Hello,

Our physiology laboratory tests explosive leg work. We need a sledge ergometer: a strapped-in subject sits on a seat that rolls along a tilting track and pushes off from two force plates. A motor-driven bicycle crank stands between the plates. We and our partner laboratories would take two machines a year.

Subjects weigh up to 120 kg. They push with up to 2.9 kN on each plate, so 5.8 kN on the backrest, and leave at up to 3 m/s. We want at least 1.1 m of free seat travel. The seat must stop safely at both ends, even if it runs back loaded from the top. For static pushes it must lock every 40 mm or closer. The slope has to go from level to at least 27 degrees in under two minutes with the subject aboard, and each plate should tip by at least 5 degrees either way.

The crank must give 125 N m and reach 330 rpm. Our tests use 170 mm cranks and pedals with the 9/16 inch thread, and we record the torque of both legs together. Subjects climb in by steps that carry 1.2 kN and hold on to handles that take 0.5 kN.

The room is dry and heated. The level machine must fit in 3.6 x 1.3 m, nothing may rise above 3.5 m, and the mass must stay under 400 kg. We may not drill the floor, yet the machine must stand still in a push. Our control cabinet supplies 400 V three-phase, 24 V and 12 V. Operator and subject each need an emergency stop.

The builder is a special-machinery firm with turning, welding, milling, sawing, sheet metal work and assembly. It has outside suppliers for castings, printing, moulding, gears, upholstery, electronics, heat treatment and coating.

Kind regards

The designer's answer:

## What a push does to the machine

I take 41 kg for the seat, so 161 kg rolls.

- **Push:** 5.8 kN along the track, about 0.6 m above it.
- **Take-off at 3 m/s:** ½ · 161 · 3² = 725 J. I size for 800 J.
- **Loaded seat running back from the top at 30.6°:** 161 · 9.81 · 1.38 · sin 30.6° ≈ 1,100 J.
- **Tilting from level, seat at the top:** 161 kg at 2.45 m and an estimated 92 kg of rail at 1.4 m give 5.1 kN m about the hinge.

Two machines a year pay for no tooling. Sawn profile, laser-cut plate and machined bar carry the design.

## One narrow beam, so that the pedals can pass

| Choice | Alternative | Why it loses |
|---|---|---|
| Single 90 x 180 beam | Two rails under the seat's edges | The pedals dip below the beam's top and need the space beside it |
| Bolted aluminium profile | Welded steel frame | Heavier, and without slots for moving stops and sensors |
| Struts on a screw-driven slider | Actuator under the beam | Only 10 mm lies between the level beam and the base |
| Same | Rope hoist | A rope can only pull, and a hard free push on the plates, 465 mm above the hinge, can lift the beam |
| Ball rails | Plastic wheels | A locked push loads each support with 3.7 kN, some upward |

Counting only the beam's 3.5 mm outer skin, 161 kg at mid-span bends it by about 0.8 mm. The hinge is above the front cross beam, and both plate posts are bolted to the beam's cross member. A locked push therefore closes within the tilting frame.

## Lifting a subject from level

The two struts are 1,590 mm between pins. Level is the hard position: their line passes 697 mm from the hinge, so the slider needs 5.1 / 0.697 · cos 13.6° = 7.1 kN.

A Tr 30 x 6 screw at a friction of 0.12 needs 19 N m for this. The 20:1 worm gearmotor gives 29 N m. While lifting, the screw is in tension, at most 26 N/mm², in the 18.8 mm root of the M20 x 1 thread at its thrust bearings. The Tr 30 x 6 thread's lead angle of 4° is below the friction angle of 7°, so the screw locks itself, and the motor also has a spring brake.

Screw, nut and strut pins share one height, so the horizontal pull does not tip the slider. At 140 rpm the slider moves 14 mm/s and covers its 1,214 mm in 87 s.

## Rolling, locking and stopping the seat

Four size 20 runners stand 500 mm apart along the rail. In a locked push each carries 5.8 · 0.63 / 0.5 / 2 = 3.7 kN, against a rating of 17.8 kN. A tongue on each guide base passes this load into the beam's slot.

A sprung 14 mm pin drops into one of 45 holes at a pitch of 30 mm, in a steel bar made in two lengths. At the mouth of its bush the pin sees 5.8 kN · 7 mm / 269 mm³ = 151 N/mm², against a yield of about 750 N/mm² in quenched and tempered 42CrMo4.

Springs would throw the subject back, so hydraulic absorbers stop the seat. Two of 500 J with 100 mm of stroke sit at the top, and one of 1,800 J with 100 mm at the bottom. The top pair brakes 800 J with a mean of 800 J / 0.1 m = 8 kN, about 5 g. Any fast push on a level rail can end in this blow. A stroke of 50 mm would leave 50 mm more free travel, but double the blow to 16 kN, about 10 g. The subject loads the backrest with 6 kN. If this acts 110 mm above the stays, each upright sees 129 N/mm², and S355 is their reserve for a blow higher up the back.

## Measuring the push

Each 315 x 300 mm plate sits on a 15 mm spreader and one 500 kg single-point cell, which tolerates off-centre feet. A pivot and lock pin set it square or tipped by 7°. The post's moment is 2.9 · 0.505 = 1.46 kN m. Two M8 screws low on the post take it, the lower one with about 6 kN.

## A crank that follows the tilt

| Stage | Torque |
|---|---|
| Servo, rated | 15 N m |
| After 5:1 gearbox and 25:45 chain | 135 N m, about 125 after losses |
| Limiter slips at 85 N m | 153 N m at the crank |

At 3,000 rpm of the motor the crank turns at 333 rpm. The chain wheel is fixed to the measuring disc of the right crank alone, so the torque of both legs passes the disc.

The 25 kg servo could ride on the beam, but then its power and resolver cables would flex at every tilt. It stays on the base. The crank hangs on an arm that swings about the motor's axis, which keeps the chain's length constant, and a link stands the arm on the beam. The price is that the crank's centre shifts 53 mm along the beam between level and 29.5°.

## Materials and processes

| Pieces | Material | Process, and what it asks |
|---|---|---|
| Base, beam, legs, struts, seat frame | 6063-T6 profile | Sawn square, cores tapped; joints on the 45 mm grid |
| Carriage sides, damper block, link | 6061-T6 | Milled from plate |
| Hubs, housings | 6061-T6 | Turned in two chuckings |
| Hinge cheeks, brackets, foot plates | S235 | Laser, some bent; one thickness each |
| Cell carriers | S235 | Milled from plate |
| Pegs, back frame | S355 | Bent or sawn, welded, powder coated |
| Index bars, trunnions, drive shaft | C45 | Sawn and milled, or turned |
| Crank axle, catch pin | 42CrMo4 | Turned from quenched and tempered bar |
| Chain guard | DC01 | Laser, rolled, welded |
| Pads | Plywood, foam, vinyl leathercloth | Cut, routed, covered by hand |
| Amplifier boxes | PA12 | Printed from powder |

Motors, gearboxes, ball rails, absorbers, cells, cranks, harness and stop buttons are bought.

## Cables, assembly and service

The tilting frame's signal cables run mostly in the profile slots and cross the hinge in slack loops to a terminal box. Each motor cable has its own coupling. The operator's stop is on the cross member, and the subject's cordless one is under the left hand.

Slot nuts go in before the profile ends are closed. The base comes first, then the tilt drive, built on its own bed and screwed under the spine. The beam follows with its guides, then struts, seat, dampers, plates and crank drive. For service the beam is first lowered to rest on the base; the tilt drive then comes off downward as one unit, once the struts are unpinned and the slider has been run clear of the bed's screws.

## Check against the request

The model below lacks the wall brace, and this holds up its release.

| Target | Verdict |
|---|---|
| 120 kg; 2.9 kN a plate; 5.8 kN on the backrest | Met by calculation for cells, runners and pin; the joints of seat posts and plate posts to be tested |
| 1.1 m free travel | Met: 1,183 mm with no absorber touched; if the lower one is set more than 60 mm further up for longer legs, less than 1.1 m is left, and beam and guides must grow by the shortfall |
| Safe stops | Energy met: 1,000 J above, 1,800 J below; 5 g into the backrest above and 7 g into the harness below, both to be tested with a dummy; the harness then holds 11 · 120 / 161 = 8.2 kN, for which it and the back frame must first be worked out |
| Locking every 40 mm | Met: 30 mm |
| Level to 27° in two minutes | Met: 30.6° in 87 s |
| Plates 5° either way | Met: 7° |
| 125 N m, 330 rpm | Speed met: 333 rpm; torque met in bursts, up to the limiter's 153 N m; to hold 125 of the rated 135 N m, gearbox and chain need 93% efficiency, to be confirmed before release, or else a stronger servo |
| 170 mm cranks, 9/16 inch pedals, torque of both legs | Met |
| Steps 1.2 kN | Tube met: 25 x 4 in S355 would see 268 N/mm² at mid-step, a thin margin under a climbing person, so it is 30 x 4: 268 · 1,206 / 1,884 = 172 N/mm² there, and 1,200 · 316 / 1,884 = 201 N/mm² with the foot at the outer end, 316 mm from the mount; its joint on the slotted post to be tested |
| Handles 0.5 kN | Met at mid-grip: 500 · 230 / 2 / 874 = 66 N/mm² in a tube of 22 x 4; near a corner one leg can see up to twice that, 500 · 230 / 874 = 132 N/mm², to be tested; a wall of 1.5 mm would come to about the yield of S235 there |
| 3.6 x 1.3 m | Met: 3.26 x 1.11 m |
| 3.5 m high | Met: headrest at 3.12 m with seat and tilt at their tops |
| 400 kg | Estimated at 303 kg; to be weighed |
| Cabinet's supplies, two stops | Met, once the cabinet holds the servo drive, the tilt motor's reversing contactors and the receiver of the cordless stop |
| Stands still without anchors | **Missed** for the hardest free pushes, the top stops that follow them and the hardest loaded stops at the bottom |

On a level rail, rubber soles at a friction of 0.8 hold 0.8 · 423 · 9.81 = 3.3 kN, not 5.8. Above that the front beam needs a brace to a wall, bolted at both ends, as a stop at the top drags the machine the other way with 8 kN. A loaded stop at the bottom presses on the brace with up to 11 · cos 30.6° = 9.5 kN. On a level rail the push acts 640 + 465 = 1,105 mm above the floor, so tipping must be worked out too, and with it the brace's height. The laboratory must first allow holes in that wall; its distance and strength then set the brace's length and anchors.

Other weak spots:

- The lower absorber sits on the left only, so it twists the carriage as it stops it. Its mean 11 kN, 80 mm off centre, adds 11 · 0.08 / 0.5 / 2 = 0.9 kN to each runner; the joints of deck and sides are still to be calculated for this.
- A top stop pulls each damper block screw with 8 · 43 / 35 / 2 = 4.9 kN against the slot's lips. This is to be tested.

design.py (build123d, millimetres) builds the pieces and their assembly, and ends with product, the parts list, where each made piece names the folder of its shop programs. Part 1 of 5:

FILE: design.py
"""Sledge ergometer: a seat rolls on a tilting rail, facing two force plates and a servo-driven crank."""
import math
from collections import defaultdict
from contextlib import contextmanager
from functools import cache

from build123d import *


X, Y, Z = Vector(1, 0, 0), Vector(0, 1, 0), Vector(0, 0, 1)
UP, DOWN = (Align.CENTER, Align.CENTER, Align.MIN), (Align.CENTER, Align.CENTER, Align.MAX)
CUT = Mode.SUBTRACT
SIDES = (-1, 1)
PITCH = {4: 0.7, 5: 0.8, 6: 1, 8: 1.25, 10: 1.5, 12: 1.75, 16: 2}
CLEAR = {4: 4.5, 5: 5.5, 6: 6.6, 8: 9, 10: 11, 12: 13.5}
SPOT = {6: 11, 8: 15, 10: 18, 12: 20}  # counterbores for ISO 4762 heads
SINK = {5: 11.2, 6: 13.5, 8: 18, 10: 22.4}  # countersinks for ISO 10642 heads
FINE = 1.5  # pitch of the fine threads


def grid(first, second):
    return [(a, b) for a in first for b in second]


def both(size):
    return (-size, size)


def polar(radius, angle):
    return radius * math.cos(math.radians(angle)), radius * math.sin(math.radians(angle))


def bolt_circle(d, count=4):
    return [polar(d / 2, 45 + 360 / count * k) for k in range(count)]


# ---- Profile system: 45 grid, slot 10
GRID = 45
HALF = GRID / 2
LIP, SLOT_DEEP = 4.5, 13.5
SLOT = [(5.1, 0), (5.1, -LIP), (10, -LIP), (10, -8.5), (6, -SLOT_DEEP)]  # one side of a slot 10, for M8 slot nuts
SLOT_BOSS = [(12.5, 0), (12.5, -10.5), (8.5, -15), (8.5, -27), (4.5, -31)]  # metal round a slot and its core
PROFILE_WALL, PROFILE_RIB, PROFILE_R = 3.5, 4, 3
CORE_TAP, KEY_HOLE = 32, 10  # core screws lie with their heads in a slot and are turned through a key hole
FOUR_SLOTS = [(k - 1.5) * GRID for k in range(4)]
CORES = grid(both(HALF), FOUR_SLOTS)  # of the 90 x 180 section
GUSSET, GUSSET_T, GUSSET_HOLE = 88, 8, 1.5 * GRID
SMALL_GUSSET, SMALL_GUSSET_T = 43, 6
SEAT_GUSSET, SEAT_GUSSET_T = 34, 5

# ---- Base: x across, y to the rear from the front beam's face, z up
BASE_W, SPINE_L = 1020, 2400
SPINE_LOW = 230
SPINE_TOP = SPINE_LOW + 4 * GRID
BEAM_TOP = SPINE_TOP + 4 * GRID
SPINE_Z, BEAM_Z = SPINE_LOW + 2 * GRID, SPINE_TOP + 2 * GRID
SPINE_SLOTS, BEAM_SLOTS = [SPINE_Z + k for k in FOUR_SLOTS], [BEAM_Z + k for k in FOUR_SLOTS]
LEG_X, LEG_LOW = BASE_W / 2 - GRID, 50
LEG_CORES = grid((HALF,), both(HALF))  # on the side away from the gusset
FOOT_D, FOOT_H, FOOT_STUD = 90, 35, 50
FOOT_SOLE = 3  # of rubber, so that the frame stands still in a push
TEE_T = 10
TEE = [(50, -182, 3), (50, -85), (140, -5, 3), (140, 88, 3)]  # right half, about the spine's top
TEE_SLOTS = grid((*both(1.5 * GRID), *both(2.5 * GRID)), (HALF, 1.5 * GRID))
TEE_CORES = [(x, z - 2 * GRID) for x, z in CORES]
HINGE_Y, HINGE_Z = GRID, 640
HINGE_BLOCK = 90
HINGE_SCREWS = grid((45, 75), both(HALF))  # in from the block's outer face, and along y
CRADLE_W, CRADLE_H, CRADLE_T, CRADLE_GAP, CRADLE_Y = 150, 70, 35, 94, 2455
CRADLE_SCREWS = [(x, SPINE_L + 1.5 * GRID - CRADLE_Y) for x in both(25)]

# ---- Rail: u along it from the hinge, w square to it
TILT = 29.5
RAIL_TOP = -40
RAIL_LOW, RAIL_W = RAIL_TOP - 4 * GRID, RAIL_TOP - 2 * GRID
RAIL_SLOTS = [RAIL_W - k for k in FOUR_SLOTS]  # from the top down
RAIL_CORES = grid(both(HALF), both(1.5 * GRID))
CRADLE_FLOOR = HINGE_Z + RAIL_LOW - SPINE_TOP  # the level rail lies on it
CROSS_U = 110
RAIL_U, RAIL_L = CROSS_U + GRID, 2830
RAIL_END = RAIL_U + RAIL_L
CHEEK_GAP, CHEEK_T, CHEEK_R, CHEEK_SWEEP = 2, 12, 45, 85
CROSS_L = BASE_W + 2 * CHEEK_GAP
CHEEK_CORES = [(CROSS_U + u, RAIL_W + w) for u, w in CORES]
B6205, B6204, B6005 = (25, 33.6, 52, 15), (20, 28.8, 47, 14), (25, 32, 47, 12)  # bore, inner ring, outside, width
SEAT_52, SEAT_47 = 51.98, 46.98  # N7 seats for their outer rings
GUIDE_U, GUIDE_L, GUIDE, GUIDE_SEAT, TRACK_PITCH = 790, 2020, (20, 17.5), 9, 60  # ball rails of size 20: width, height, and metal under a screw's head
GUIDE_SCREWS = [GUIDE_L / 2 + (k - 16.5) * TRACK_PITCH for k in range(34)]
GUIDE_BASE_W, GUIDE_BASE_T, GUIDE_LIP, GUIDE_TONGUE = 30, 4, 3, 2.5  # its tongue and lips pass the seat's load into the slot
DOG_D, DOG_L, DOG_OUT, DOG_HOLE, DOG_W = 12, 20, 8, 12.2, -133  # dowels key all that is struck into the rail's wall
INDEX_PITCH, INDEX_COUNT, INDEX_END, INDEX_X, INDEX_T = 30, 45, 70, (-13, 32), 8  # drilled bars for the seat catch
INDEX_HOLE, INDEX_STEP = 14.25, (8, 3)  # length and depth of a step uphill of each hole, which takes the pin of a rolling seat
INDEX_HOLES = [INDEX_END + INDEX_PITCH * k for k in range(INDEX_COUNT)]
INDEX_L = INDEX_HOLES[-1] + INDEX_END
INDEX_JOINT = INDEX_HOLES[INDEX_COUNT // 2] + 13  # two lengths, as the mill takes 1000; each has two dowels at its outer end
INDEX_SPANS = {"Index bar": (0, INDEX_JOINT - 0.5), "Upper index bar": (INDEX_JOINT, INDEX_L)}
INDEX_DOGS, INDEX_SCREWS = [u for k in (18, 42) for u in (k, INDEX_L - k)], [u for k in range(40, 700, 220) for u in (k, INDEX_L - k)]
START_U, START_L, START_OUT, START_H = 675, 45, 60, 90
START_W, START_BUFFER_X, START_SCREWS = RAIL_W, 28, grid(both(12), (-HALF,))
BUFFER_D, BUFFER_H, BUFFER_STUD, STRIKE_W = 50, 30, 28, -115
STRIKE_U = START_U + START_L + BUFFER_H  # where the seat comes to rest
ABSORBER = (45, 180, 100, 14, (30, 12))  # thread, length, stroke, rod, button; it takes a full seat that falls from the top, 1,100 J
ABSORBER_U, ABSORBER_BLOCK, ABSORBER_LOW, ABSORBER_SPARE = 680, (70, 70, 125), -210, 2  # it has this much stroke left when the seat rests
ABSORBER_SCREWS, ABSORBER_DOGS = grid(both(24), RAIL_SLOTS[2:]), both(INDEX_PITCH / 2)
ABSORBER_HOLES = [ABSORBER_U + ABSORBER_DOGS[0] + INDEX_PITCH * k for k in range(12)]  # it is set further up for longer legs
DAMPER = (33, 185, 100, 9.5, (14, 5))  # the two dampers and the seat frame take a full push on the level rail, 800 J
DAMPER_U, DAMPER_BLOCK, DAMPER_X, DAMPER_H, DAMPER_NOSE = 2805, (170, 70, 45), 55, 43, 10
DAMPER_SCREW, DAMPER_DOGS = 10, (11, 34)  # from the front face
BUTTON_GAP, RING_33, RING_45 = 1, (40, 6.5), (57, 9.5)  # from a button that is right in to its nose; lock rings
INCLINE_U, INCLINE_W, INCLINE_SCREWS = 330, sum(RAIL_SLOTS[2:]) / 2, grid((0,), both(HALF))  # an inclinometer reads the tilt
WIRE_W = -11  # height of the draw wire
PULLEY_D, PULLEY_U = 24, RAIL_END - 7
PULLEY_ANGLE, PULLEY_T, PULLEY_X = 30, 4, 4
PULLEY_W, WIRE_U = WIRE_W - PULLEY_D / 2, PULLEY_U + PULLEY_D / 2

# ---- Tilt drive
SCREW_Z, SCREW_D, SCREW_LEAD = 115, 30, 6  # Tr 30 x 6, which locks itself
STRUT_L, STRUT_X, STRUT_END_AT, STRUT_END_T = 1590, 110, 52, 20
STRUT_CUT = STRUT_L - 2 * (STRUT_END_AT + STRUT_END_T)
STRUT_CHAMFER = 6
PIVOT_U, PIVOT_W = 2342, RAIL_SLOTS[2]
PIVOT_PLATE, PIVOT_SCREWS = (70, 115, 20), grid(both(HALF), both(GRID))
BACKSTOP = (20, 85, 10)
BALL_W, TRUNNION_D, JOURNAL_D, SPIGOT_L = 25, 40, 20, 4
BED_Y, BED_L, BED_W, BED_T, BED_SUNK = 410, 1835, 80, 20, 11
BED_LOW = SPINE_LOW - BED_T
BED_SCREWS = grid(both(HALF), (425, *range(800, 2001, 150), 2080, 2228))
TRACK_Y, TRACK_L, TRACK, TRACK_H = 1447, 1300, (23, 22), 36  # size 25 ball rail
TRACK_SCREWS = [TRACK_Y + (k - 10.5) * TRACK_PITCH for k in range(22)]
RUNNER_SCREWS = grid(both(28.5), both(HALF))
SLIDER_W, SLIDER_L, SLIDER_H = 130, 90, 108
SLIDER_TOP = BED_LOW - TRACK_H - SCREW_Z
NUT_D, NUT_FLANGE, NUT_PCD, NUT_PLAY = 40, 14, 54, 1  # bronze flange nut, which finds the screw's line before it is tightened
BLOCK_H, BLOCK_X = 140, 25
BLOCK_TOP = BED_LOW - SCREW_Z
FRONT_Y, FRONT_T = 445, 35
FRONT_BEARING_Y = FRONT_Y + 4
SLEEVE_D, SLEEVE_L, SLEEVE_SPIGOT = 70, 300, 15
THRUST_Y, THRUST_L, THRUST_SCREWS = 2100, 100, (15, 85)
THRUST_BORE, COVER_D, COVER_T, COVER_PCD = 33, 78, 10, 64  # for a pair of 7204 bearings
THRUST_DOWELS = grid(both(BLOCK_X), (THRUST_L / 2,))  # they take the thrust and fix the screw's line
THRUST_BEARING_Y = THRUST_Y + THRUST_L - THRUST_BORE
WORM_Y, WORM_L, WORM_OFFSET, WORM_PILOT, WORM_PCD, WORM_BORE = 2270, 92, 45, 60, 85, 18
TORQUE_ARM, TORQUE_ARM_T, TORQUE_BUSH_D = (52, 24, 68), 20, 32  # radii and length; the gearbox rides on the screw
STOUT_PIN, STOUT_PIN_L, STOUT_PIN_TIGHT = 16, 90, 15.97  # dowel of the torque arm and of the guard's link
KEY_8, KEY_6 = (32, 8, 7, 4), (32, 6, 6, 3.5)  # DIN 6885 A: length, width, height, depth in the shaft
BLOCK_SCREWS = grid(both(BLOCK_X), (FRONT_Y + FRONT_T / 2, *(THRUST_Y + y for y in THRUST_SCREWS)))
SLIDER_FIRST = HINGE_Y + PIVOT_U - math.sqrt(STRUT_L ** 2 - (HINGE_Z + PIVOT_W - SCREW_Z) ** 2)  # with the rail level
SLIDER_LAST = THRUST_Y - SLIDER_L / 2
SWITCH_ARM, SWITCH, SWITCH_GAP, SWITCH_EARLY = (36, 132, 4), (12, 26, 40), 2, 4  # the slider runs on under its limit switches
SWITCH_SCREWS, SWITCH_Z = both(9), BED_LOW - TRACK_H + SWITCH_GAP + SWITCH[2] / 2
SWITCH_Y = (SLIDER_FIRST - SLIDER_L / 2 + SWITCH_EARLY, SLIDER_LAST + SLIDER_L / 2 - SWITCH_EARLY)

# ---- Force plates
POST_X, POST_U, POST_TOP = 395, RAIL_U + GRID, 470
POST_REAR = POST_U + GRID
POST_STRAP, POST_SCREWS = (40, 8, 2 * GRID), (HALF, 1.5 * GRID)  # two screws right through each post take its moment
TAB, TAB_T, TAB_L, TAB_SCREW = 50, 5, 85, 33
FORK_U, FORK_H, FORK_FLOOR, FORK_SLOT = 75, 180, 25, 16.2
FORK_SCREWS = (15, 115, 165)
SWIVEL_U, SWIVEL_W, SWIVEL, SWIVEL_ARM, SWIVEL_STOP = POST_REAR + 62, POST_TOP - 20, 7, 100, 50
LOCK_PIN, LOCK_PIN_L, LOCK_HOLE = 8, 53, 8.2  # it sets a plate square, or tipped to either side
PIN_D, PIN_TIGHT, PIN_FREE = 10, 9.97, 10.03
WEB_T, FLANGE_FRONT, FLANGE_REAR, CELL_SEAT = 16, 34, 46, 49  # from the swivel pin
CELL_L, CELL_W, CELL_H, CELL_LOW, CELL_PAD, CELL_GAP = 150, 50, 35, -95, 36, 4  # single-point load cell
CELL_ROWS, CELL_THREAD = (9, 28), 18
CELL_FIXED, CELL_LIVE = grid(both(15), [CELL_LOW + k for k in CELL_ROWS]), grid(both(15), [CELL_LOW + CELL_L - k for k in CELL_ROWS])
OVERLOAD_AT, OVERLOAD_GAP = 49, 0.5
SPREADER, SPREADER_SCREWS = (180, 200, 15), grid(both(75), both(85))  # it brings a push at the tray's edge to the cell
TRAY_W, TRAY_H, TRAY_T, TRAY_LIP, TRAY_R, TRAY_MID = 315, 300, 5, 28, 5, 15
SOLE_AT = CELL_SEAT + CELL_H + SPREADER[2] + TRAY_T
AMP, AMP_W, AMP_WALL, AMP_FLOOR, AMP_LID = (50, 70, 32), 240, 2.5, 4, 2.5
AMP_CORNERS, AMP_SCREWS, AMP_GLANDS = grid(both(21.5), both(31.5)), [(0, y) for y in both(12)], [(x, 21) for x in both(10)]
BOARD, BOARD_Y, BOARD_Z, BOARD_HOLES = (42, 46, 1.6), 2, 11, grid(both(17), both(19))

# ---- Crank drive: a along the guard from the motor's axis, b square to it
MOTOR_Y, MOTOR_Z, MOTOR_X = -100, 700, 18
SERVO, GEAR_D, GEAR_L, GEAR_PILOT, GEAR_PCD, GEAR_OUT, OUTPUT_SCREWS = 142, 120, 172, 80, 100, 12, bolt_circle(45, 8)
SERVO_L, SERVO_PLUGS = 220, both(20)
BRACKET_LOW, BRACKET_H = BEAM_SLOTS[2] - 20, 85
GEAR_BRACKET_T, GEAR_BRACKET_R, GEAR_BRACKET_FOOT, GEAR_BRACKET_ROUND, GEAR_BRACKET_SCREWS = 8, 10, 88, 75, (-44, -72)
PROP_X, PROP_T, PROP_R, PROP_FOOT, PROP_SCREW = 356, 6, 8, 56, -38
BRACKET_KNEE = 98  # where the webs' lower edges end
HUB_L, SPIGOT_D, HUB_SPIGOT = 44, 60, 17
HUB_X = MOTOR_X - GEAR_BRACKET_T
ARM_T = 10
ARM_X = HUB_X - HUB_L - ARM_T
BUSH_D, BUSH_TIGHT = 65, 0.06
SHAFT_X, SHAFT_L, SHAFT_FLANGE, SHAFT_KEY_AT = MOTOR_X - GEAR_OUT, 110, 10, 84
CHAIN_X, CHAIN_PITCH, CHAIN_LINKS, ROLLER_D, TOOTH_W = -62, 12.7, 116, 8.51, 7.2  # chain 08B-1
SPROCKET_N, WHEEL_N, CHAIN_C = 25, 45, 512.76  # the centre distance that draws the chain taut
RIDER_D, RIDER_L, RIDER_AT, RIDER_SLOT = 36, 28, 200, (30, 96)  # a chain rider in a slot of the arm takes up the slack
GUARD_R, GUARD_RISE, GUARD_T, GUARD_STEP, NOSE_X, TAIL_X = 122, 5, 1.5, 250, -135, -80
GUARD_IN = GUARD_R - GUARD_T
ARM_R = GUARD_IN - 0.3  # the welded guard slips over its arm
NOSE_SCREWS = [(150, 90), (0, 120), (0, 180), (0, 240)]  # place along the guard, and angle
TAIL_SCREWS = [(CHAIN_C, -45), (CHAIN_C, 30), (400, 90)]
SHELL_END, SHELL_FLANGE, SHELL_FLANGE_T, SHELL_PILOT, SHELL_PCD = 70, 90, 8, 56, 75
AXLE_END, AXLE_NECK, AXLE_NECK_AT, END_WASHER_D, END_WASHER_T = 99, 17, 74, 32, 5
SQUARE, SQUARE_TAPER, SQUARE_L, SQUARE_RUN_OUT = 12.65, 2, 24, 6  # taper square for bicycle cranks, ISO 6695
CRANK_L, CRANK_X, CRANK_T, CRANK_ANGLE, DISC_D = 170, 88, 14, 244, 170
SPIDER_PCD, SPIDER_BOSS = 130, 16  # the measuring disc carries the chain wheel, so that the torque of both legs passes it
SPIDER_SCREWS = [polar(SPIDER_PCD / 2, 36 + 72 * k) for k in range(5)]
HOME_R, HOME_GAP, HOME_L, HOME_CLIPS = 78, 1.5, 40, (150, 340)  # a switch in the arm sees one screw of the chain wheel at each turn
LINK_L, LINK_X, LINK_T, LINK_U, LINK_H, LINK_END = 145, -17, 60, 345, 28, 16  # a wide link on four bushes takes the pedals' overhang
LINK_BUSH_L, PIN_BUSH_D = 20, 18
LINK_MID, LINK_FOOT, LINK_FLOOR, LINK_LUG, LINK_SLOT = LINK_X + LINK_T / 2, (90, 90, 45), 10, 36, LINK_T + 0.4
LINK_SCREWS = grid([x - LINK_MID for x in both(HALF)], both(33))

# ---- Carriage: v along the rail from the seat frame's front
SEAT_U, SEAT_L, SEAT_X, SEAT_POST = 1335, 575, 57.5, 250
DECK_W, DECK_T, DECK_TOP, DECK_ENDS = 190, 12, -5, (-25, SEAT_L)
DECK_LOW = DECK_TOP - DECK_T
DECK_WINDOWS = [(120, 170, 145), (120, 170, 340)]  # width, length, place
SILL_L = 2 * SEAT_X + GRID
SEAT_POSTS = grid(both(SEAT_X), (HALF, SEAT_L - HALF))
SEAT_BEAM_W = DECK_TOP + GRID + SEAT_POST + HALF
SEAT_TOP = SEAT_BEAM_W + HALF
RUNNER_V, RUNNER_W, RUNNER_H, RUNNER_HOLES = (35, 535), 44, 30, grid(both(16), both(18))  # ball runners of size 20
SIDE_T, SIDE_LOW, SIDE_GROOVE = 15, -90, 4  # the runners lie in a groove
SIDE_X = GRID + GUIDE_BASE_T + RUNNER_H - SIDE_GROOVE
DECK_ROWS = (-12, 57, 100, 200, 300, 400, 478, 518)
LOCK_V, LOCK_BLOCK, LOCK_LOW, LOBE_RISE = -40, (25, 70, 50), -140, 12  # the lobe rises to the rear, clear of the struts of a level rail
LOCK_SCREWS = grid(both(20), (LOCK_LOW + 19, LOCK_LOW + 40))
STRIKER, STRIKER_SCREWS = (150, 47, 8), grid(both(25), (DECK_TOP + HALF,))  # steel for the dampers to strike
CATCH_V, CATCH_D, CATCH_IN, CATCH_TRAVEL, BOWDEN_WIRE = 480, 14, 7, 10, 1.5  # a sprung pin holds the seat
CATCH_TIP, CATCH_NOSE, CATCH_SEAT, CATCH_COLLAR, CATCH_TAIL, CATCH_TOP = RAIL_TOP + INDEX_T - CATCH_IN - DECK_TOP, -25, 30, 34, 44, 72  # above the deck
HOUSING_NOSE, HOUSING_D, HOUSING_BORE, HOUSING_FLANGE, HOUSING_PCD, CATCH_BUSH = 30, 45, 22, (68, 8), 57, (16, 15)
SPRING_CAP, SPRING_CAP_SCREWS, SHEATH_IN = (25, HOUSING_D, 12), grid((0,), both(17)), 8
BAR_L, BAR_V, BAR_W = 185, 1.5 * GRID, (137.5, 232.5)
UPRIGHT_X = -(SEAT_X - HALF + BAR_L + HALF)
LEVER_PLATE_T, LEVER_T, LEVER_AT, LEVER_ARM, CABLE_ARM, LEVER_CLAMP, LEVER_SWING = 12, 8, (120, 215), 130, 20, 70, 30
LEVER_X = UPRIGHT_X - HALF - LEVER_PLATE_T
ABUTMENT, ABUTMENT_AT, ABUTMENT_SCREWS, BOWDEN_OUT = (20, 40, 20), (132, 262), (-13, -1), 14
HANDLE_TUBE, PEG_TUBE = (22, 4, 35), (30, 4, 50)  # outside, wall, bend radius; the subject climbs in over a peg
HANDLE_V, HANDLE_SPAN, HANDLE_FLAT = 188, 275, (350, 30, 8)
HANDLE_SCREWS = [end + k for end in both(HANDLE_SPAN / 2) for k in both(HALF)]
HANDLE_PATH = [(0, -1, 0), (202, -1, 0), (230, -1, 120), (230, 1, 120), (202, 1, 0), (0, 1, 0)]  # out, end, up
PEG_TOP, PEG_FLAT, PEG_FLAT_W, PEG_SCREWS, PEG_KEY = 230, (105, 30, 8), 235, (10, 40), -42  # a dowel keys the flat in the slot
PEG_PATH = [(0, 0, 0), (0, 0, -62), (57, 0, -150), (57, 0, -330), (57, -232, -330), (215, -232, -330)]
SEAT_PLATE_T, SEAT_PLATE, SEAT_PLATE_NUTS = 8, [(125, -165, 15), (125, 115, 15), (80, 200, 15)], grid(both(SEAT_X), (150,))
SEAT_WINDOWS = [(150, 110, -85), (60, 140, 80)]  # width, length, place
PLY_T, VINYL = 12, 1
INSERT_D, INSERT_IN, INSERT_PILOT = 13, 11.8, 11.5  # threaded inserts M8
PADS = {  # right half of the outline with corner radii, thickness, edge radius, inserts
    "seat": ([(0, 5, 200), (160, 70, 45), (108, 215, 40)], 47, 28, [(-105, 100), (105, 100), (0, 180)]),
    "thigh": ([(156, -185, 30), (156, 65, 32), (0, 2, 203)], 38, 18, grid(both(105), (-140, -20))),
    "back": ([(150, 0, 30), (142, 670, 45)], 48, 16, grid(both(80), (25, 190, 520))),
    "head": ([(106, -78, 48), (106, 78, 48)], 88, 42, grid(both(55), (0,))),
}
STRAP_HOLE = [(58, 580, 8), (140, 580, 8), (58, 655, 8)]

# ---- Backrest: s up along it, n forward from the pad's rear face
BACK_ANGLE, BACK_FOOT_V, BACK_DROP, BACK_TOP = 69, 313, 88, 545
BOX_W, BOX_H, BOX_WALL, HEAD_WALL, FLAT_W, FLAT_T = 25, 40, 2, 1.5, 30, 8
BACK_FOOT, BACK_FOOT_T, BACK_FOOT_SCREW = (260, SEAT_L), 8, 276
BACK_BAR_L, BACK_BARS, BACK_SCREW_X = 240, sorted({s for _, s in PADS["back"][3]}), PADS["back"][3][-1][0]
STAY_D, STAY_V, STAY_S = 14, 528, BACK_BARS[1]
HEAD_S, HEAD_BOX, HEAD_X, HEAD_BAR_L, HEAD_POST = 754, 15, 22, 150, (STAY_S - FLAT_W / 2, 790)
STRAP_X, STRAP_W, WEBBING, BELT_W, BELT_X, BELT_N = 100, 46, 2, 40, 188, 93
ANCHOR_T, ANCHOR_BAR = 3, (32, 39)  # each strap is sewn round the bar of a steel anchor plate

# ---- Terminal box for 12 V and 24 V, couplings for the motors, and stop buttons
TERMINAL, TERMINAL_Y, TERMINAL_WALL = (220, 130, 90), 470, 4
TERMINAL_SCREWS = [(-80, HALF), (80, HALF)]
TERMINAL_GLANDS, GLAND_OUT = [(k - 3.5) * 25 for k in range(8)], 40
COUPLING_M, COUPLING_OUT, COUPLING_H, COUPLING_SCREWS = 25, 30, 52, both(12.5)
COUPLINGS = [("Signal coupling", 175, SPINE_SLOTS[1]), ("Power coupling", 120, SPINE_SLOTS[1]), ("Power coupling", 2190, SPINE_SLOTS[0])]  # resolver, servo, tilt motor
STOP_BOX, STOP_BASE_H, STOP_WALL, STOP_SCREWS = (68, 53), 27, 2.5, grid(both(HALF), (0,))
STOP_X, SEAT_STOP_V = 465, 410  # the operator's is on the cross member's outer end; the subject's is under the left hand

# ---- The pose
WORLD = Location()
RAIL = Pos(0, HINGE_Y, HINGE_Z) * Rot(TILT, 0, 0)
CARRIAGE = RAIL * Pos(0, SEAT_U, 0)
BACK = CARRIAGE * Pos(0, BACK_FOOT_V, SEAT_TOP + BACK_FOOT_T) * Rot(BACK_ANGLE, 0, 0) * Pos(0, BACK_DROP, FLAT_T + BOX_H / 2)


def slope(a, b):
    """The angle of the line from a to b, seen from the side."""
    return math.degrees(math.atan2(b.Z - a.Z, b.Y - a.Y))


def apex(a, first, b, second):
    """The angle from a to the point above the line a-b that lies at these distances from its ends."""
    span = (b - a).length
    return slope(a, b) + math.degrees(math.acos((first ** 2 + span ** 2 - second ** 2) / (2 * first * span)))


def tilt_at(slider):
    pivot = Vector(0, PIVOT_U, PIVOT_W)
    return apex(RAIL.position, pivot.length, Vector(0, slider, SCREW_Z), STRUT_L) - slope(Vector(), pivot)


PIVOT = (RAIL * Pos(0, PIVOT_U, PIVOT_W)).position
SLIDER = Vector(0, PIVOT.Y - math.sqrt(STRUT_L ** 2 - (PIVOT.Z - SCREW_Z) ** 2), SCREW_Z)
STRUT = Pos(SLIDER) * Rot(slope(SLIDER, PIVOT) - 90, 0, 0)
MOTOR = Vector(0, MOTOR_Y, MOTOR_Z)
LINK_PIN = (RAIL * Pos(0, LINK_U, RAIL_TOP + LINK_H)).position
ARM_ANGLE = apex(MOTOR, CHAIN_C, LINK_PIN, LINK_L)
ARM = Pos(MOTOR) * Rot(ARM_ANGLE, 0, 0)
CRANK = (ARM * Pos(0, CHAIN_C, 0)).position
LINK = Pos(LINK_PIN) * Rot(slope(LINK_PIN, CRANK), 0, 0)
STAY_FOOT = (BACK.inverse() * CARRIAGE * Pos(0, STAY_V, SEAT_TOP + BACK_FOOT_T)).position
STAY_HEAD = Vector(0, STAY_S, -FLAT_T - BOX_H)
STAY_L, STAY_ANGLE = (STAY_HEAD - STAY_FOOT).length, slope(STAY_FOOT, STAY_HEAD)
SEAT_DOWN = STRIKE_U - (SEAT_U + LOCK_V - LOCK_BLOCK[1] / 2)
SEAT_UP = DAMPER_U - DAMPER_NOSE - BUTTON_GAP - DAMPER[4][1] - (SEAT_U + SEAT_L + STRIKER[2])  # with the dampers right in
INDEX_U = SEAT_U + SEAT_DOWN + CATCH_V - INDEX_END  # the first hole locks the seat at rest
ABSORBER_NOSE = STRIKE_U - ABSORBER_SPARE - ABSORBER[4][1] - BUTTON_GAP


# ======== Features

HOLES = []  # hole table of what has been built; the programs work from it


def listed(kind, d, way, points, depth, **more):
    HOLES.extend(dict(kind=kind, d=d, way=way, at=Vector(p), depth=depth, **more) for p in points)
    return Locations(*[Plane(p, z_dir=-way) for p in points])


def drill_point(d, depth):
    with Locations((0, 0, -depth)):
        Cone(0, d / 2, 0.3 * d, align=DOWN, mode=CUT)


def drilled(d, way, points, depth, blind=False, kind="drill"):
    with listed(kind, d, way, points, depth, blind=blind):
        Cylinder(d / 2, depth, align=DOWN, mode=CUT)
        if blind:
            drill_point(d, depth)


def reamed(d, way, points, depth, blind=False):
    drilled(d, way, points, depth, blind, "ream")


def bored(d, way, points, depth, blind=True, lead=0.5):
    """A flat-bottomed or through seat with a lead-in."""
    with listed("bore", d, way, points, depth, blind=blind, lead=lead):
        Cylinder(d / 2, depth, align=DOWN, mode=CUT)
        if lead:
            Cone(d / 2, d / 2 + lead, lead, align=DOWN, mode=CUT)


def core(m, pitch=None):
    return round(m - (pitch or PITCH[m]) + 0.001, 1) if m != 12 or pitch else 10.2


def tapped(m, way, points, depth, blind=True, pitch=None):
    deep = depth + 3 * (pitch or PITCH[m]) if blind else depth
    with listed("tap", core(m, pitch), way, points, deep, blind=blind, m=m, pitch=pitch or PITCH[m], thread=depth):
        Cylinder(m / 2, depth, align=DOWN, mode=CUT)
        if blind:
            Cylinder(core(m, pitch) / 2, deep, align=DOWN, mode=CUT)
            drill_point(core(m, pitch), deep)


def counterbored(m, way, points, depth, sunk):
    with listed("counterbore", CLEAR[m], way, points, depth, blind=False, head=SPOT[m], sunk=sunk):
        Cylinder(CLEAR[m] / 2, depth, align=DOWN, mode=CUT)
        Cylinder(SPOT[m] / 2, sunk, align=DOWN, mode=CUT)


def countersunk(m, way, points, depth):
    with listed("countersink", CLEAR[m], way, points, depth, blind=False, head=SINK[m]):
        Cylinder(CLEAR[m] / 2, depth, align=DOWN, mode=CUT)
        Cone(CLEAR[m] / 2, SINK[m] / 2, (SINK[m] - CLEAR[m]) / 2, align=DOWN, mode=CUT)


def at_z(z, points):
    return [(x, y, z) for x, y in points]


def at_y(y, points):
    return [(x, y, z) for x, z in points]


def at_x(x, points):
    return [(x, y, z) for y, z in points]


def outline(corners):
    """A flat face through corners (x, y) or (x, y, radius)."""
    with BuildSketch() as face:
        Polygon(*[c[:2] for c in corners], align=None)
        for x, y, *radius in corners:
            if radius:
                fillet(face.vertices().sort_by_distance((x, y, 0))[0], radius[0])
    return face.sketch


def mirrored(half):
    return half + [(-x, *rest) for x, *rest in reversed(half) if x]


def tapered_outline(first, second, length):
    """Two rounds of these radii, a length apart along x, and their tangents."""
    lean = math.degrees(math.asin((second - first) / length))
    with BuildSketch() as shape:
        Circle(first)
        with Locations((length, 0)):
            Circle(second)
        (x0, y0), (x1, y1) = polar(first, 90 + lean), polar(second, 90 + lean)
        Polygon((x0, y0), (x0, -y0), (length + x1, -y1), (length + x1, y1), align=None)
    return shape.sketch


def chamfered(corners):
    """Corners (r, z) or (r, z, chamfer) as plain points."""
    points = []
    for before, here, after in zip(corners[-1:] + corners, corners, corners[1:] + corners[:1]):
        p = Vector(here[:2])
        points += [p + (Vector(q[:2]) - p).normalized() * here[2] for q in (before, after)] if len(here) > 2 else [p]
    return [(p.X, p.Y) for p in points]


def turned(corners, mode=Mode.ADD):
    """Revolves half a section, (r, z) or (r, z, chamfer), about z."""
    revolve((Plane.XZ * outline(chamfered(corners))).faces(), Axis.Z, mode=mode)


def block(x, y, z, mode=Mode.ADD):
    """A box between the limits given for each axis."""
    with Locations((sum(x) / 2, sum(y) / 2, sum(z) / 2)):
        Box(abs(x[1] - x[0]), abs(y[1] - y[0]), abs(z[1] - z[0]), mode=mode)


def rod(d, start, way, length, mode=Mode.ADD):
    with Locations(Plane(start, z_dir=way)):
        Cylinder(d / 2, length, align=UP, mode=mode)


def hexagon(flats, z, height, mode=Mode.ADD):
    with BuildSketch(Plane.XY.offset(z)) as section:
        RegularPolygon(flats / 2, 6, major_radius=False)
    extrude(section.sketch, height, mode=mode)


# ======== Profiles

@cache
def profile_section(nx, ny):
    w, h = nx * GRID, ny * GRID
    xs, ys = [[(k + 0.5 - n / 2) * GRID for k in range(n)] for n in (nx, ny)]
    slots = [Location((x, s * h / 2), 90 - 90 * s) for x in xs for s in SIDES] + [Location((s * w / 2, y), -90 * s) for y in ys for s in SIDES]
    slot, boss = outline(mirrored(SLOT)), outline(mirrored(SLOT_BOSS))
    with BuildSketch(mode=Mode.PRIVATE) as hollows:
        Rectangle(w - 2 * PROFILE_WALL, h - 2 * PROFILE_WALL)
        with Locations(*slots):
            add(boss, mode=CUT)
        if ny == 4:
            with Locations(*grid((0,), both(HALF))):
                Rectangle(GRID, PROFILE_RIB, mode=CUT)
        if nx == ny == 2:  # a middle core for the foot
            Circle(13, mode=CUT)
            for angle in both(45):
                Rectangle(60, 6, rotation=angle, mode=CUT)
    with BuildSketch() as section:
        RectangleRounded(w, h, PROFILE_R)
        add(hollows.sketch, mode=CUT)
        with Locations(*slots):
            add(slot, mode=CUT)
        with Locations(*grid(xs, ys)):
            Circle(core(8 if ny == 1 else 12) / 2, mode=CUT)
        if nx == ny == 2:
            Circle(core(16) / 2, mode=CUT)
    return section.sketch


def tapped_cores(m, points, length, ends=(0, 1), depth=CORE_TAP):
    for end in ends:
        tapped(m, -Z if end else Z, at_z(end * length, points), depth)


def make_base_beam():
    with BuildPart() as beam:
        extrude(profile_section(2, 4), BASE_W)
        for side in SIDES:
            drilled(KEY_HOLE, -side * Y, at_y(side * 2 * GRID, grid(both(HALF), (HALF, BASE_W - HALF))), 2 * GRID)
    return beam.part


def make_spine():
    with BuildPart() as spine:
        extrude(profile_section(2, 4), SPINE_L)
        tapped_cores(12, CORES, SPINE_L, ends=(0,))
    return spine.part


def leg(top):
    with BuildPart() as post:
        extrude(profile_section(2, 2), top - LEG_LOW)
        tapped_cores(16, [(0, 0)], 0, ends=(0,), depth=FOOT_STUD + 5)
        tapped_cores(12, LEG_CORES, top - LEG_LOW, ends=(1,))
    return post.part


def make_front_leg():
    return leg(SPINE_TOP)


def make_rear_leg():
    return leg(SPINE_LOW)


def make_rail():
    with BuildPart() as rail:
        extrude(profile_section(2, 4), RAIL_L)
        tapped_cores(12, RAIL_CORES, RAIL_L, ends=(0,))
        on_top = [*(DAMPER_U + u for u in DAMPER_DOGS), *(INDEX_U + u for u in INDEX_DOGS)]
        drilled(DOG_HOLE, Y, [(0, -2 * GRID, u - RAIL_U) for u in on_top], PROFILE_WALL)
        for side, places in zip(SIDES, ([START_U + START_L / 2], ABSORBER_HOLES)):
            drilled(DOG_HOLE, -side * X, [(side * GRID, RAIL_W - DOG_W, u - RAIL_U) for u in places], PROFILE_WALL)
    return rail.part


def make_cross_member():
    with BuildPart() as member:
        extrude(profile_section(2, 4), CROSS_L)
        tapped_cores(12, CORES, CROSS_L)
        drilled(KEY_HOLE, X, [(-GRID, w, CROSS_L / 2 + x) for x, w in RAIL_CORES], 2 * GRID)
    return member.part


def make_strut():
    with BuildPart() as strut:
        extrude(profile_section(1, 2), STRUT_CUT)
        tapped_cores(12, grid((0,), both(HALF)), STRUT_CUT)
    return strut.part


def make_plate_post():
    with BuildPart() as post:
        extrude(profile_section(1, 2), POST_TOP - RAIL_LOW)
        drilled(CLEAR[8], -Y, at_y(GRID, grid((0,), POST_SCREWS)), 2 * GRID)
    return post.part


def cross_drilled(m, length, places):
    with BuildPart() as bar:
        extrude(profile_section(1, 1), length)
        drilled(CLEAR[m], -X, [(HALF, 0, z) for z in places], GRID)
    return bar.part


def make_seat_sill():
    return cross_drilled(10, SILL_L, (HALF, SILL_L - HALF))


def make_seat_beam():
    return cross_drilled(10, SEAT_L, (HALF, SEAT_L - HALF))


def make_side_upright():
    return cross_drilled(8, BAR_W[1] - BAR_W[0] + GRID, [w - BAR_W[0] + HALF for w in BAR_W])


def make_seat_post():
    with BuildPart() as post:
        extrude(profile_section(1, 1), SEAT_POST)
        tapped_cores(10, [(0, 0)], SEAT_POST)
    return post.part


def make_side_bar():
    with BuildPart() as bar:
        extrude(profile_section(1, 1), BAR_L)
        tapped_cores(8, [(0, 0)], BAR_L, ends=(1,), depth=22)
        drilled(CLEAR[8], -X, [(HALF, 0, HALF)], GRID)
    return bar.part


# ======== Base

def make_tee_plate():
    with BuildPart() as plate:
        extrude(outline(mirrored(TEE)), TEE_T)
        drilled(CLEAR[8], -Z, at_z(TEE_T, TEE_SLOTS), TEE_T)
        drilled(CLEAR[12], -Z, at_z(TEE_T, TEE_CORES), TEE_T)
    return plate.part


def make_hinge_block():
    with BuildPart() as house:
        block((0, HINGE_BLOCK), both(HINGE_BLOCK / 2), (0, HINGE_BLOCK))
        counterbored(8, -Z, at_z(HINGE_BLOCK, HINGE_SCREWS), HINGE_BLOCK, 10)
        axis = [(0, 0, HINGE_Z - BEAM_TOP)]
        bored(42, X, axis, B6205[3] + 4, lead=0)  # clears the inner ring
        bored(SEAT_52, X, axis, B6205[3] + 1)
    return house.part


CRADLE = [(CRADLE_W / 2, 0), (CRADLE_W / 2, CRADLE_H), (CRADLE_GAP / 2 + 8, CRADLE_H), (CRADLE_GAP / 2, CRADLE_H - 16), (CRADLE_GAP / 2, CRADLE_FLOOR, 4.5)]


def make_cradle():
    with BuildPart() as cradle:
        extrude(outline(mirrored(CRADLE)), CRADLE_T)
        countersunk(8, -Y, [(x, CRADLE_FLOOR, CRADLE_T - y) for x, y in CRADLE_SCREWS], CRADLE_FLOOR)
    return cradle.part


def gear_web():
    """Seen from the side: y, and height above the bracket's lower edge."""
    near, mid = GEAR_BRACKET_T + GEAR_BRACKET_R, MOTOR_Z - BRACKET_LOW
    front, rear = MOTOR_Y - GEAR_BRACKET_ROUND, MOTOR_Y + GEAR_BRACKET_ROUND
    with BuildSketch() as web:
        add(outline([(-near, 0), (-near, BRACKET_H), (rear, BRACKET_H), (rear, mid), (front, mid), (front, BRACKET_KNEE, 15), (rear - 20, 0)]))
        with Locations((MOTOR_Y, mid)):
            Circle(GEAR_BRACKET_ROUND)
    return web.sketch


def prop_web():
    near, top = PROP_T + PROP_R, MOTOR_Z - SERVO / 2 - BRACKET_LOW
    front = MOTOR_Y - SERVO / 2 + 10
    return outline([(-near, 0), (-near, BRACKET_H), (-36, BRACKET_H), (-36, top, 3), (front, top, 3), (front, BRACKET_KNEE + 12, 8), (-36, 0)])


def bent_bracket(web, t, r, foot):
    """A web that stands forward from a foot on the beam's face; the origin is their outer corner."""
    with BuildSketch(mode=Mode.PRIVATE) as bend:
        with Locations((-t - r, -t - r)):
            Circle(t + r)
            Circle(r, mode=CUT)
            Rectangle(t + r, t + r, align=Align.MIN, mode=Mode.INTERSECT)
    extrude(bend.sketch, BRACKET_H)
    block((-foot, -t - r), (-t, 0), (0, BRACKET_H))
    extrude(Plane.YZ * web, -t)


BRACKET_ROWS = [z - BRACKET_LOW for z in BEAM_SLOTS[2:]]


def make_gear_bracket():
    with BuildPart() as bracket:
        bent_bracket(gear_web(), GEAR_BRACKET_T, GEAR_BRACKET_R, GEAR_BRACKET_FOOT)
        mid = MOTOR_Z - BRACKET_LOW
        drilled(CLEAR[8], -Y, at_y(0, grid(GEAR_BRACKET_SCREWS, BRACKET_ROWS)), GEAR_BRACKET_T)
        drilled(GEAR_PILOT + 0.4, -X, [(0, MOTOR_Y, mid)], GEAR_BRACKET_T)
        drilled(CLEAR[8], -X, [(0, MOTOR_Y + y, mid + z) for y, z in bolt_circle(GEAR_PCD)], GEAR_BRACKET_T)
    return bracket.part


def make_motor_bracket():
    with BuildPart() as bracket:
        bent_bracket(prop_web(), PROP_T, PROP_R, PROP_FOOT)
        drilled(CLEAR[8], -Y, at_y(0, grid((PROP_SCREW,), BRACKET_ROWS)), PROP_T)
    return bracket.part


def make_coupling_angle():
    with BuildPart() as angle:
        extrude(angle_section(TAB, TAB_T), TAB / 2, both=True)
        drilled(CLEAR[5], -X, at_x(TAB_T, grid((TAB_SCREW,), COUPLING_SCREWS)), TAB_T)
        tapped(COUPLING_M, -Y, [(COUPLING_OUT, TAB_T, 0)], TAB_T, blind=False, pitch=FINE)
    return angle.part


# ======== Tilt drive

def on_bed(points):
    return [(x, y - BED_Y) for x, y in points]


def make_drive_bed():
    with BuildPart() as bed:
        block(both(BED_W / 2), (0, BED_L), (0, BED_T))
        countersunk(8, Z, at_z(0, on_bed(BED_SCREWS)), BED_T)
        counterbored(10, -Z, at_z(BED_T, on_bed(BLOCK_SCREWS)), BED_T, BED_SUNK)
        reamed(PIN_D, -Z, at_z(BED_T, on_bed([(x, THRUST_Y + y) for x, y in THRUST_DOWELS])), BED_T)
        tapped(6, Z, at_z(0, on_bed(grid((0,), TRACK_SCREWS))), BED_T, blind=False)
    return bed.part


def hung_block(length, rows):
    """A block under the bed, with the screw's axis along y."""
    block(both(BED_W / 2), (0, length), (BLOCK_TOP - BLOCK_H, BLOCK_TOP))
    tapped(10, -Z, at_z(BLOCK_TOP, grid(both(BLOCK_X), rows)), 24)


def make_front_block():
    with BuildPart() as house:
        hung_block(FRONT_T, (FRONT_T / 2,))
        bored(SEAT_47, -Y, [(0, FRONT_T, 0)], FRONT_T, blind=False)
        tapped(6, Z, [(0, FRONT_T - SLEEVE_SPIGOT / 2, BLOCK_TOP - BLOCK_H)], 23, blind=False)
    return house.part


TORQUE_PIN_Y = WORM_Y - STOUT_PIN_L


def make_thrust_block():
    with BuildPart() as house:
        hung_block(THRUST_L, THRUST_SCREWS)
        reamed(PIN_TIGHT, -Z, at_z(BLOCK_TOP, THRUST_DOWELS), 17, blind=True)
        bored(40, -Y, [(0, THRUST_L, 0)], THRUST_L, blind=False, lead=0)
        bored(B6204[2], -Y, [(0, THRUST_L, 0)], THRUST_BORE)
        tapped(6, -Y, at_y(THRUST_L, bolt_circle(COVER_PCD)), 14)
        reamed(STOUT_PIN_TIGHT, -Y, [(0, THRUST_L, TORQUE_ARM[2])], THRUST_Y + THRUST_L - TORQUE_PIN_Y + 2, blind=True)
    return house.part


def make_torque_arm():
    t = TORQUE_ARM_T
    with BuildPart() as arm:
        extrude(tapered_outline(*TORQUE_ARM), t)
        bored(WORM_PILOT + 0.05, -Z, [(0, 0, t)], t, blind=False)
        bored(TORQUE_BUSH_D, -Z, [(TORQUE_ARM[2], 0, t)], t, blind=False)
        drilled(CLEAR[8], -Z, at_z(t, bolt_circle(WORM_PCD)), t)
    return arm.part


COVER_SPIGOT = THRUST_BORE - 2 * B6204[3]
COVER = [(20, 0, 0.5), (COVER_D / 2, 0, 1), (COVER_D / 2, COVER_T - 0.2), (23.47, COVER_T - 0.2), (23.47, COVER_T + COVER_SPIGOT, 0.5), (20, COVER_T + COVER_SPIGOT)]


def make_thrust_cover():
    with BuildPart() as cover:  # its spigot clamps the outer rings before the flange seats
        turned(COVER)
        drilled(CLEAR[6], Z, at_z(0, bolt_circle(COVER_PCD)), COVER_T - 0.2)
    return cover.part


SLEEVE = [(16, -SLEEVE_L), (SLEEVE_D / 2, -SLEEVE_L, 3), (SLEEVE_D / 2, 0), (23.45, 0), (23.45, SLEEVE_SPIGOT, 1), (16, SLEEVE_SPIGOT)]


def make_stop_sleeve():
    with BuildPart() as sleeve:
        turned(SLEEVE)
    return sleeve.part


def make_slider():
    with BuildPart() as slider:
        block(both(SLIDER_W / 2), both(SLIDER_L / 2), (SLIDER_TOP - SLIDER_H, SLIDER_TOP))
        front = -SLIDER_L / 2
        bored(NUT_D + NUT_PLAY, Y, [(0, front, 0)], SLIDER_L, blind=False)
        tapped(6, Y, at_y(front, bolt_circle(NUT_PCD)), 15)
        drilled(CLEAR[8], -Z, at_z(SLIDER_TOP, RUNNER_SCREWS), SLIDER_H)
        for side in SIDES:
            bored(JOURNAL_D, -side * X, [(side * SLIDER_W / 2, 0, 0)], SPIGOT_L + 0.5)
            tapped(12, -side * X, [(side * SLIDER_W / 2, 0, 0)], 20)
    return slider.part


TRUNNION_L = STRUT_X - BALL_W / 2 - SLIDER_W / 2
TRUNNION = [(6.5, -SPIGOT_L), (9.98, -SPIGOT_L, 0.5), (9.98, 0), (TRUNNION_D / 2, 0, 0.5), (TRUNNION_D / 2, TRUNNION_L, 4), (9.99, TRUNNION_L), (9.99, TRUNNION_L + BALL_W - 0.5, 0.5), (6.5, TRUNNION_L + BALL_W - 0.5)]


def make_trunnion():
    with BuildPart() as trunnion:
        turned(TRUNNION)
    return trunnion.part


def make_strut_end():
    with BuildPart() as end:
        Box(GRID, 2 * GRID, STRUT_END_T, align=UP)
        chamfer(end.edges().filter_by(Axis.X).group_by(Axis.Z)[0], STRUT_CHAMFER)
        tapped(20, Z, [(0, 0, 0)], STRUT_END_T, blind=False, pitch=FINE)
        counterbored(12, Z, at_z(0, grid((0,), both(HALF))), STRUT_END_T, 12.5)
    return end.part


def make_pivot_plate():
    thick = PIVOT_PLATE[2]
    with BuildPart() as plate:
        Box(*PIVOT_PLATE, align=UP)
        drilled(CLEAR[8], -Z, at_z(thick, PIVOT_SCREWS), thick)
        bored(JOURNAL_D, -Z, [(0, 0, thick)], SPIGOT_L + 0.5)
        tapped(12, -Z, [(0, 0, thick)], thick, blind=False)
    return plate.part


def make_pivot_backstop():
    with BuildPart() as stop:
        with BuildSketch():
            RectangleRounded(*BACKSTOP[:2], 2)
        extrude(amount=BACKSTOP[2])
        drilled(CLEAR[8], -Z, at_z(BACKSTOP[2], grid((0,), both(HALF))), BACKSTOP[2])
    return stop.part


SWITCH_ARM_HOLES = [(0, z - SWITCH_Z) for z in SPINE_SLOTS[:2]]


def make_switch_arm():
    width, length, thick = SWITCH_ARM
    with BuildPart() as arm:
        with BuildSketch():
            with Locations((0, length / 2 - 18)):
                RectangleRounded(width, length, 4)
        extrude(amount=thick)
        drilled(CLEAR[8], -Z, at_z(thick, SWITCH_ARM_HOLES), thick)
        tapped(4, -Z, at_z(thick, grid(SWITCH_SCREWS, (0,))), thick, blind=False)
    return arm.part


# ======== Rail

def make_hinge_cheek():
    front = CROSS_U - GRID
    with BuildPart() as cheek:
        with BuildSketch():
            with BuildLine():
                Polyline((0, -CHEEK_R), (front, -CHEEK_R), (front, RAIL_LOW), (RAIL_U, RAIL_LOW), (RAIL_U, CHEEK_R - CHEEK_SWEEP))
                RadiusArc((RAIL_U, CHEEK_R - CHEEK_SWEEP), (RAIL_U - CHEEK_SWEEP, CHEEK_R), -CHEEK_SWEEP)
                Line((RAIL_U - CHEEK_SWEEP, CHEEK_R), (0, CHEEK_R))
                ThreePointArc((0, CHEEK_R), (-CHEEK_R, 0), (0, -CHEEK_R))
            make_face()
        extrude(amount=CHEEK_T)
        fillet(cheek.edges().filter_by(Axis.Z).sort_by_distance((front, -CHEEK_R, 0))[0], 12)
        fillet(cheek.edges().filter_by(Axis.Z).group_by(Axis.Y)[0], 3)
        drilled(CLEAR[12], -Z, at_z(CHEEK_T, CHEEK_CORES), CHEEK_T)
        reamed(JOURNAL_D, -Z, [(0, 0, CHEEK_T)], CHEEK_T)
    return cheek.part


PIN_COLLAR = CHEEK_GAP + 1
HINGE_PIN = [(0, -PIN_COLLAR - B6205[3]), (12.5, -PIN_COLLAR - B6205[3], 1), (12.5, -PIN_COLLAR), (15.5, -PIN_COLLAR), (15.5, 0), (9.99, 0), (9.99, CHEEK_T - 1, 0.5), (0, CHEEK_T - 1)]


def make_hinge_pin():
    with BuildPart() as pin:
        turned(HINGE_PIN)
        tapped(12, -Z, [(0, 0, CHEEK_T - 1)], CHEEK_T - 1 + PIN_COLLAR + B6205[3], blind=False)
    return pin.part


def guide_section():
    """A tongue that lies in the slot, and a seat with two lips for the ball rail; x points out of the rail's side."""
    seat, top = GUIDE[0] / 2 + 0.05, GUIDE_BASE_T + GUIDE_LIP
    half = [(-GUIDE_TONGUE, 5), (0, 5), (0, GUIDE_BASE_W / 2), (top, GUIDE_BASE_W / 2), (top, seat), (GUIDE_BASE_T, seat)]
    return outline([(x, -y) for x, y in half] + half[::-1])


def make_guide_base():
    with BuildPart() as strip:
        extrude(guide_section(), GUIDE_L)
        drilled(6, -X, [(GUIDE_BASE_T, 0, z) for z in GUIDE_SCREWS], GUIDE_BASE_T + GUIDE_TONGUE)
    return strip.part


def within(span, places):
    return sorted(u for u in places if span[0] < u < span[1])


def index_bar(span):
    length, deep = INDEX_STEP
    with BuildPart() as bar:
        block(INDEX_X, span, (0, INDEX_T))
        with BuildSketch(Plane.XY.offset(INDEX_T)):
            with Locations(*[(0, u + length / 2) for u in within(span, INDEX_HOLES)]):
                SlotCenterToCenter(length, INDEX_HOLE, rotation=90)
        extrude(amount=-deep, mode=CUT)
        drilled(INDEX_HOLE, -Z, at_z(INDEX_T, grid((0,), within(span, INDEX_HOLES))), INDEX_T)
        reamed(DOG_D - 0.03, -Z, at_z(INDEX_T, grid((0,), within(span, INDEX_DOGS))), INDEX_T)
        countersunk(5, -Z, at_z(INDEX_T, grid((HALF,), within(span, INDEX_SCREWS))), INDEX_T)
    return bar.part


def make_index_bar():
    return index_bar(INDEX_SPANS["Index bar"])


def make_upper_index_bar():
    return index_bar(INDEX_SPANS["Upper index bar"])

def dog_holes(way, points):
    reamed(DOG_D - 0.03, way, points, DOG_L - DOG_OUT + 1, blind=True)


def make_start_block():
    with BuildPart() as stop:
        block((0, START_OUT), both(START_L / 2), both(START_H / 2))
        drilled(CLEAR[8], -X, at_x(START_OUT, START_SCREWS), START_OUT)
        tapped(10, -Y, [(START_BUFFER_X, START_L / 2, STRIKE_W - START_W)], START_L, blind=False)
        dog_holes(X, [(0, 0, DOG_W - START_W)])
    return stop.part


def make_absorber_block():
    out, length, high = ABSORBER_BLOCK
    with BuildPart() as stop:  # z is the rail's w
        block((0, out), both(length / 2), (ABSORBER_LOW, ABSORBER_LOW + high))
        bored(ABSORBER[0] + 0.5, -Y, [(out / 2, length / 2, STRIKE_W)], length, blind=False)
        drilled(CLEAR[8], -X, at_x(out, ABSORBER_SCREWS), out)
        dog_holes(X, at_x(0, grid(ABSORBER_DOGS, (DOG_W,))))
    return stop.part


def damper_outline():
    w, h, _ = DAMPER_BLOCK
    return outline(mirrored([(w / 2 - 25, 0), (w / 2, 18), (w / 2, h, 20)]))


def make_damper_block():
    _, high, thick = DAMPER_BLOCK
    with BuildPart() as stop:
        extrude(damper_outline(), thick)
        tapped(DAMPER[0], -Z, at_z(thick, grid(both(DAMPER_X), (DAMPER_H,))), thick, blind=False, pitch=FINE)
        drilled(14, -Z, [(0, WIRE_W - RAIL_TOP, thick)], thick)  # for the draw wire and its eye
        drilled(CLEAR[8], -Y, at_y(high, grid(both(HALF), (thick - DAMPER_SCREW,))), high)
        dog_holes(Y, [(0, 0, thick - u) for u in DAMPER_DOGS])
    return stop.part


def angle_section(size, wall):
    return outline([(0, 0), (size, 0), (size, wall), (wall, wall), (wall, size), (0, size)])


def make_pulley_bar():
    with BuildPart() as bar:  # z runs forward from the rail's end
        extrude(angle_section(PULLEY_ANGLE, PULLEY_T), PULLEY_ANGLE)
        drilled(CLEAR[8], Y, [(HALF - PULLEY_X, 0, PULLEY_ANGLE / 2 + 2)], PULLEY_T)
        drilled(CLEAR[5], X, [(0, PULLEY_W - RAIL_TOP, RAIL_END - PULLEY_U)], PULLEY_T)
    return bar.part


# ======== Force plates

def make_post_strap():
    width, thick, length = POST_STRAP
    with BuildPart() as strap:
        block(both(width / 2), (0, thick), (0, length))
        drilled(CLEAR[8], -Y, at_y(thick, grid((0,), POST_SCREWS)), thick)
    return strap.part


def make_post_tab():
    with BuildPart() as tab:
        extrude(angle_section(TAB, TAB_T), TAB_L / 2, both=True)
        drilled(CLEAR[8], Y, at_y(0, grid((TAB_SCREW,), both(HALF))), TAB_T)
        drilled(CLEAR[6], X, at_x(0, grid((TAB_SCREW,), both(HALF))), TAB_T)
    return tab.part


def make_plate_fork():
    pin_y, pin_z = SWIVEL_U - POST_REAR, FORK_H - (POST_TOP - SWIVEL_W)
    with BuildPart() as fork:
        block(both(HALF), (0, FORK_U), (0, FORK_H))
        block(both(FORK_SLOT / 2), (FORK_FLOOR, FORK_U), (0, FORK_H), CUT)
        drilled(CLEAR[8], Y, at_y(0, grid((0,), FORK_SCREWS)), FORK_FLOOR)
        reamed(PIN_TIGHT, -X, [(HALF, pin_y, pin_z), (HALF, pin_y, pin_z - SWIVEL_STOP)], GRID)
        drilled(LOCK_HOLE, -X, [(HALF, pin_y, pin_z - SWIVEL_ARM)], GRID)
    return fork.part


CARRIER_LOW, CARRIER_TOP = CELL_LOW - 5, CELL_LOW + CELL_L + 5


def carrier_outline():
    seat_end = CELL_LOW + CELL_PAD  # past the seat the cell is free to flex
    return outline([(-22, -119, 12), (22, -119, 12), (FLANGE_FRONT, CARRIER_LOW, 12), (CELL_SEAT, CARRIER_LOW), (CELL_SEAT, seat_end), (FLANGE_REAR, seat_end + 14, 20),
                    (FLANGE_REAR, CARRIER_TOP), (FLANGE_FRONT, CARRIER_TOP), (FLANGE_FRONT, 30, 12), (-17, 15, 17)])


def swivel_slot():
    with BuildSketch() as slot:
        SlotArc(CenterArc((0, 0), SWIVEL_STOP, -90 - SWIVEL, 2 * SWIVEL), PIN_D + 0.3)
    return slot.sketch


def make_cell_carrier():
    with BuildPart() as carrier:
        extrude(carrier_outline(), HALF, both=True)
        for side in SIDES:
            block((-GRID, FLANGE_FRONT), both(CELL_L), (side * WEB_T / 2, side * HALF), CUT)
        extrude(swivel_slot(), HALF, both=True, mode=CUT)
        reamed(PIN_FREE, -Z, [(0, 0, WEB_T / 2)], WEB_T)
        drilled(LOCK_HOLE, -Z, at_z(WEB_T / 2, [polar(SWIVEL_ARM, k * SWIVEL - 90) for k in (-1, 0, 1)]), WEB_T)
        drilled(CLEAR[8], -X, [(CELL_SEAT, w, x) for x, w in CELL_FIXED], CELL_SEAT - FLANGE_FRONT)
        tapped(6, -X, [(FLANGE_REAR, OVERLOAD_AT, 0)], FLANGE_REAR - FLANGE_FRONT, blind=False)
    return carrier.part


TRAY_SCREWS = [(x, w - TRAY_MID) for x, w in CELL_LIVE]


def make_plate_spreader():
    thick = SPREADER[2]
    with BuildPart() as spreader:
        Box(*SPREADER, align=UP)
        drilled(CLEAR[8], -Z, at_z(thick, TRAY_SCREWS), thick)
        tapped(6, -Z, at_z(thick, SPREADER_SCREWS), thick, blind=False)
    return spreader.part


def make_foot_plate():
    w = TRAY_W / 2
    section = mirrored([(w, 0, TRAY_R + TRAY_T), (w, TRAY_LIP), (w - TRAY_T, TRAY_LIP), (w - TRAY_T, TRAY_T, TRAY_R)])
    with BuildPart() as tray:  # the sole's face is z = 0
        extrude(Plane.XZ * outline(section), TRAY_H / 2, both=True)
        countersunk(8, Z, at_z(0, TRAY_SCREWS), TRAY_T)
        countersunk(6, Z, at_z(0, SPREADER_SCREWS), TRAY_T)
    return tray.part


BOARD_POSTS = [(x, y + BOARD_Y) for x, y in BOARD_HOLES]


def make_amplifier_box():
    w, l, h = AMP
    with BuildPart() as box:
        with BuildSketch():
            RectangleRounded(w, l, 4)
        extrude(amount=h)
        block(both(w / 2 - AMP_WALL), both(l / 2 - AMP_WALL), (AMP_FLOOR, h), CUT)
        for points, top in ((AMP_CORNERS, h), (BOARD_POSTS, BOARD_Z)):
            with Locations(*points):
                Cylinder(3.1, top, align=UP)
            with Locations(*at_z(top, points)):
                Cylinder(1.15, 9, align=DOWN, mode=CUT)  # pilots for tapping screws
        with Locations(*AMP_SCREWS):
            Cylinder(CLEAR[5] / 2, AMP_FLOOR, align=UP, mode=CUT)
        for point in at_y(-l / 2, AMP_GLANDS):
            rod(12.4, point, Y, AMP_WALL, CUT)
    return box.part


def make_amplifier_lid():
    with BuildPart() as lid:
        with BuildSketch():
            RectangleRounded(*AMP[:2], 4)
            with Locations(*AMP_CORNERS):
                Circle(1.7, mode=CUT)
        extrude(amount=AMP_LID)
        chamfer(lid.faces().sort_by(Axis.Z)[-1].outer_wire().edges(), 0.8)
    return lid.part
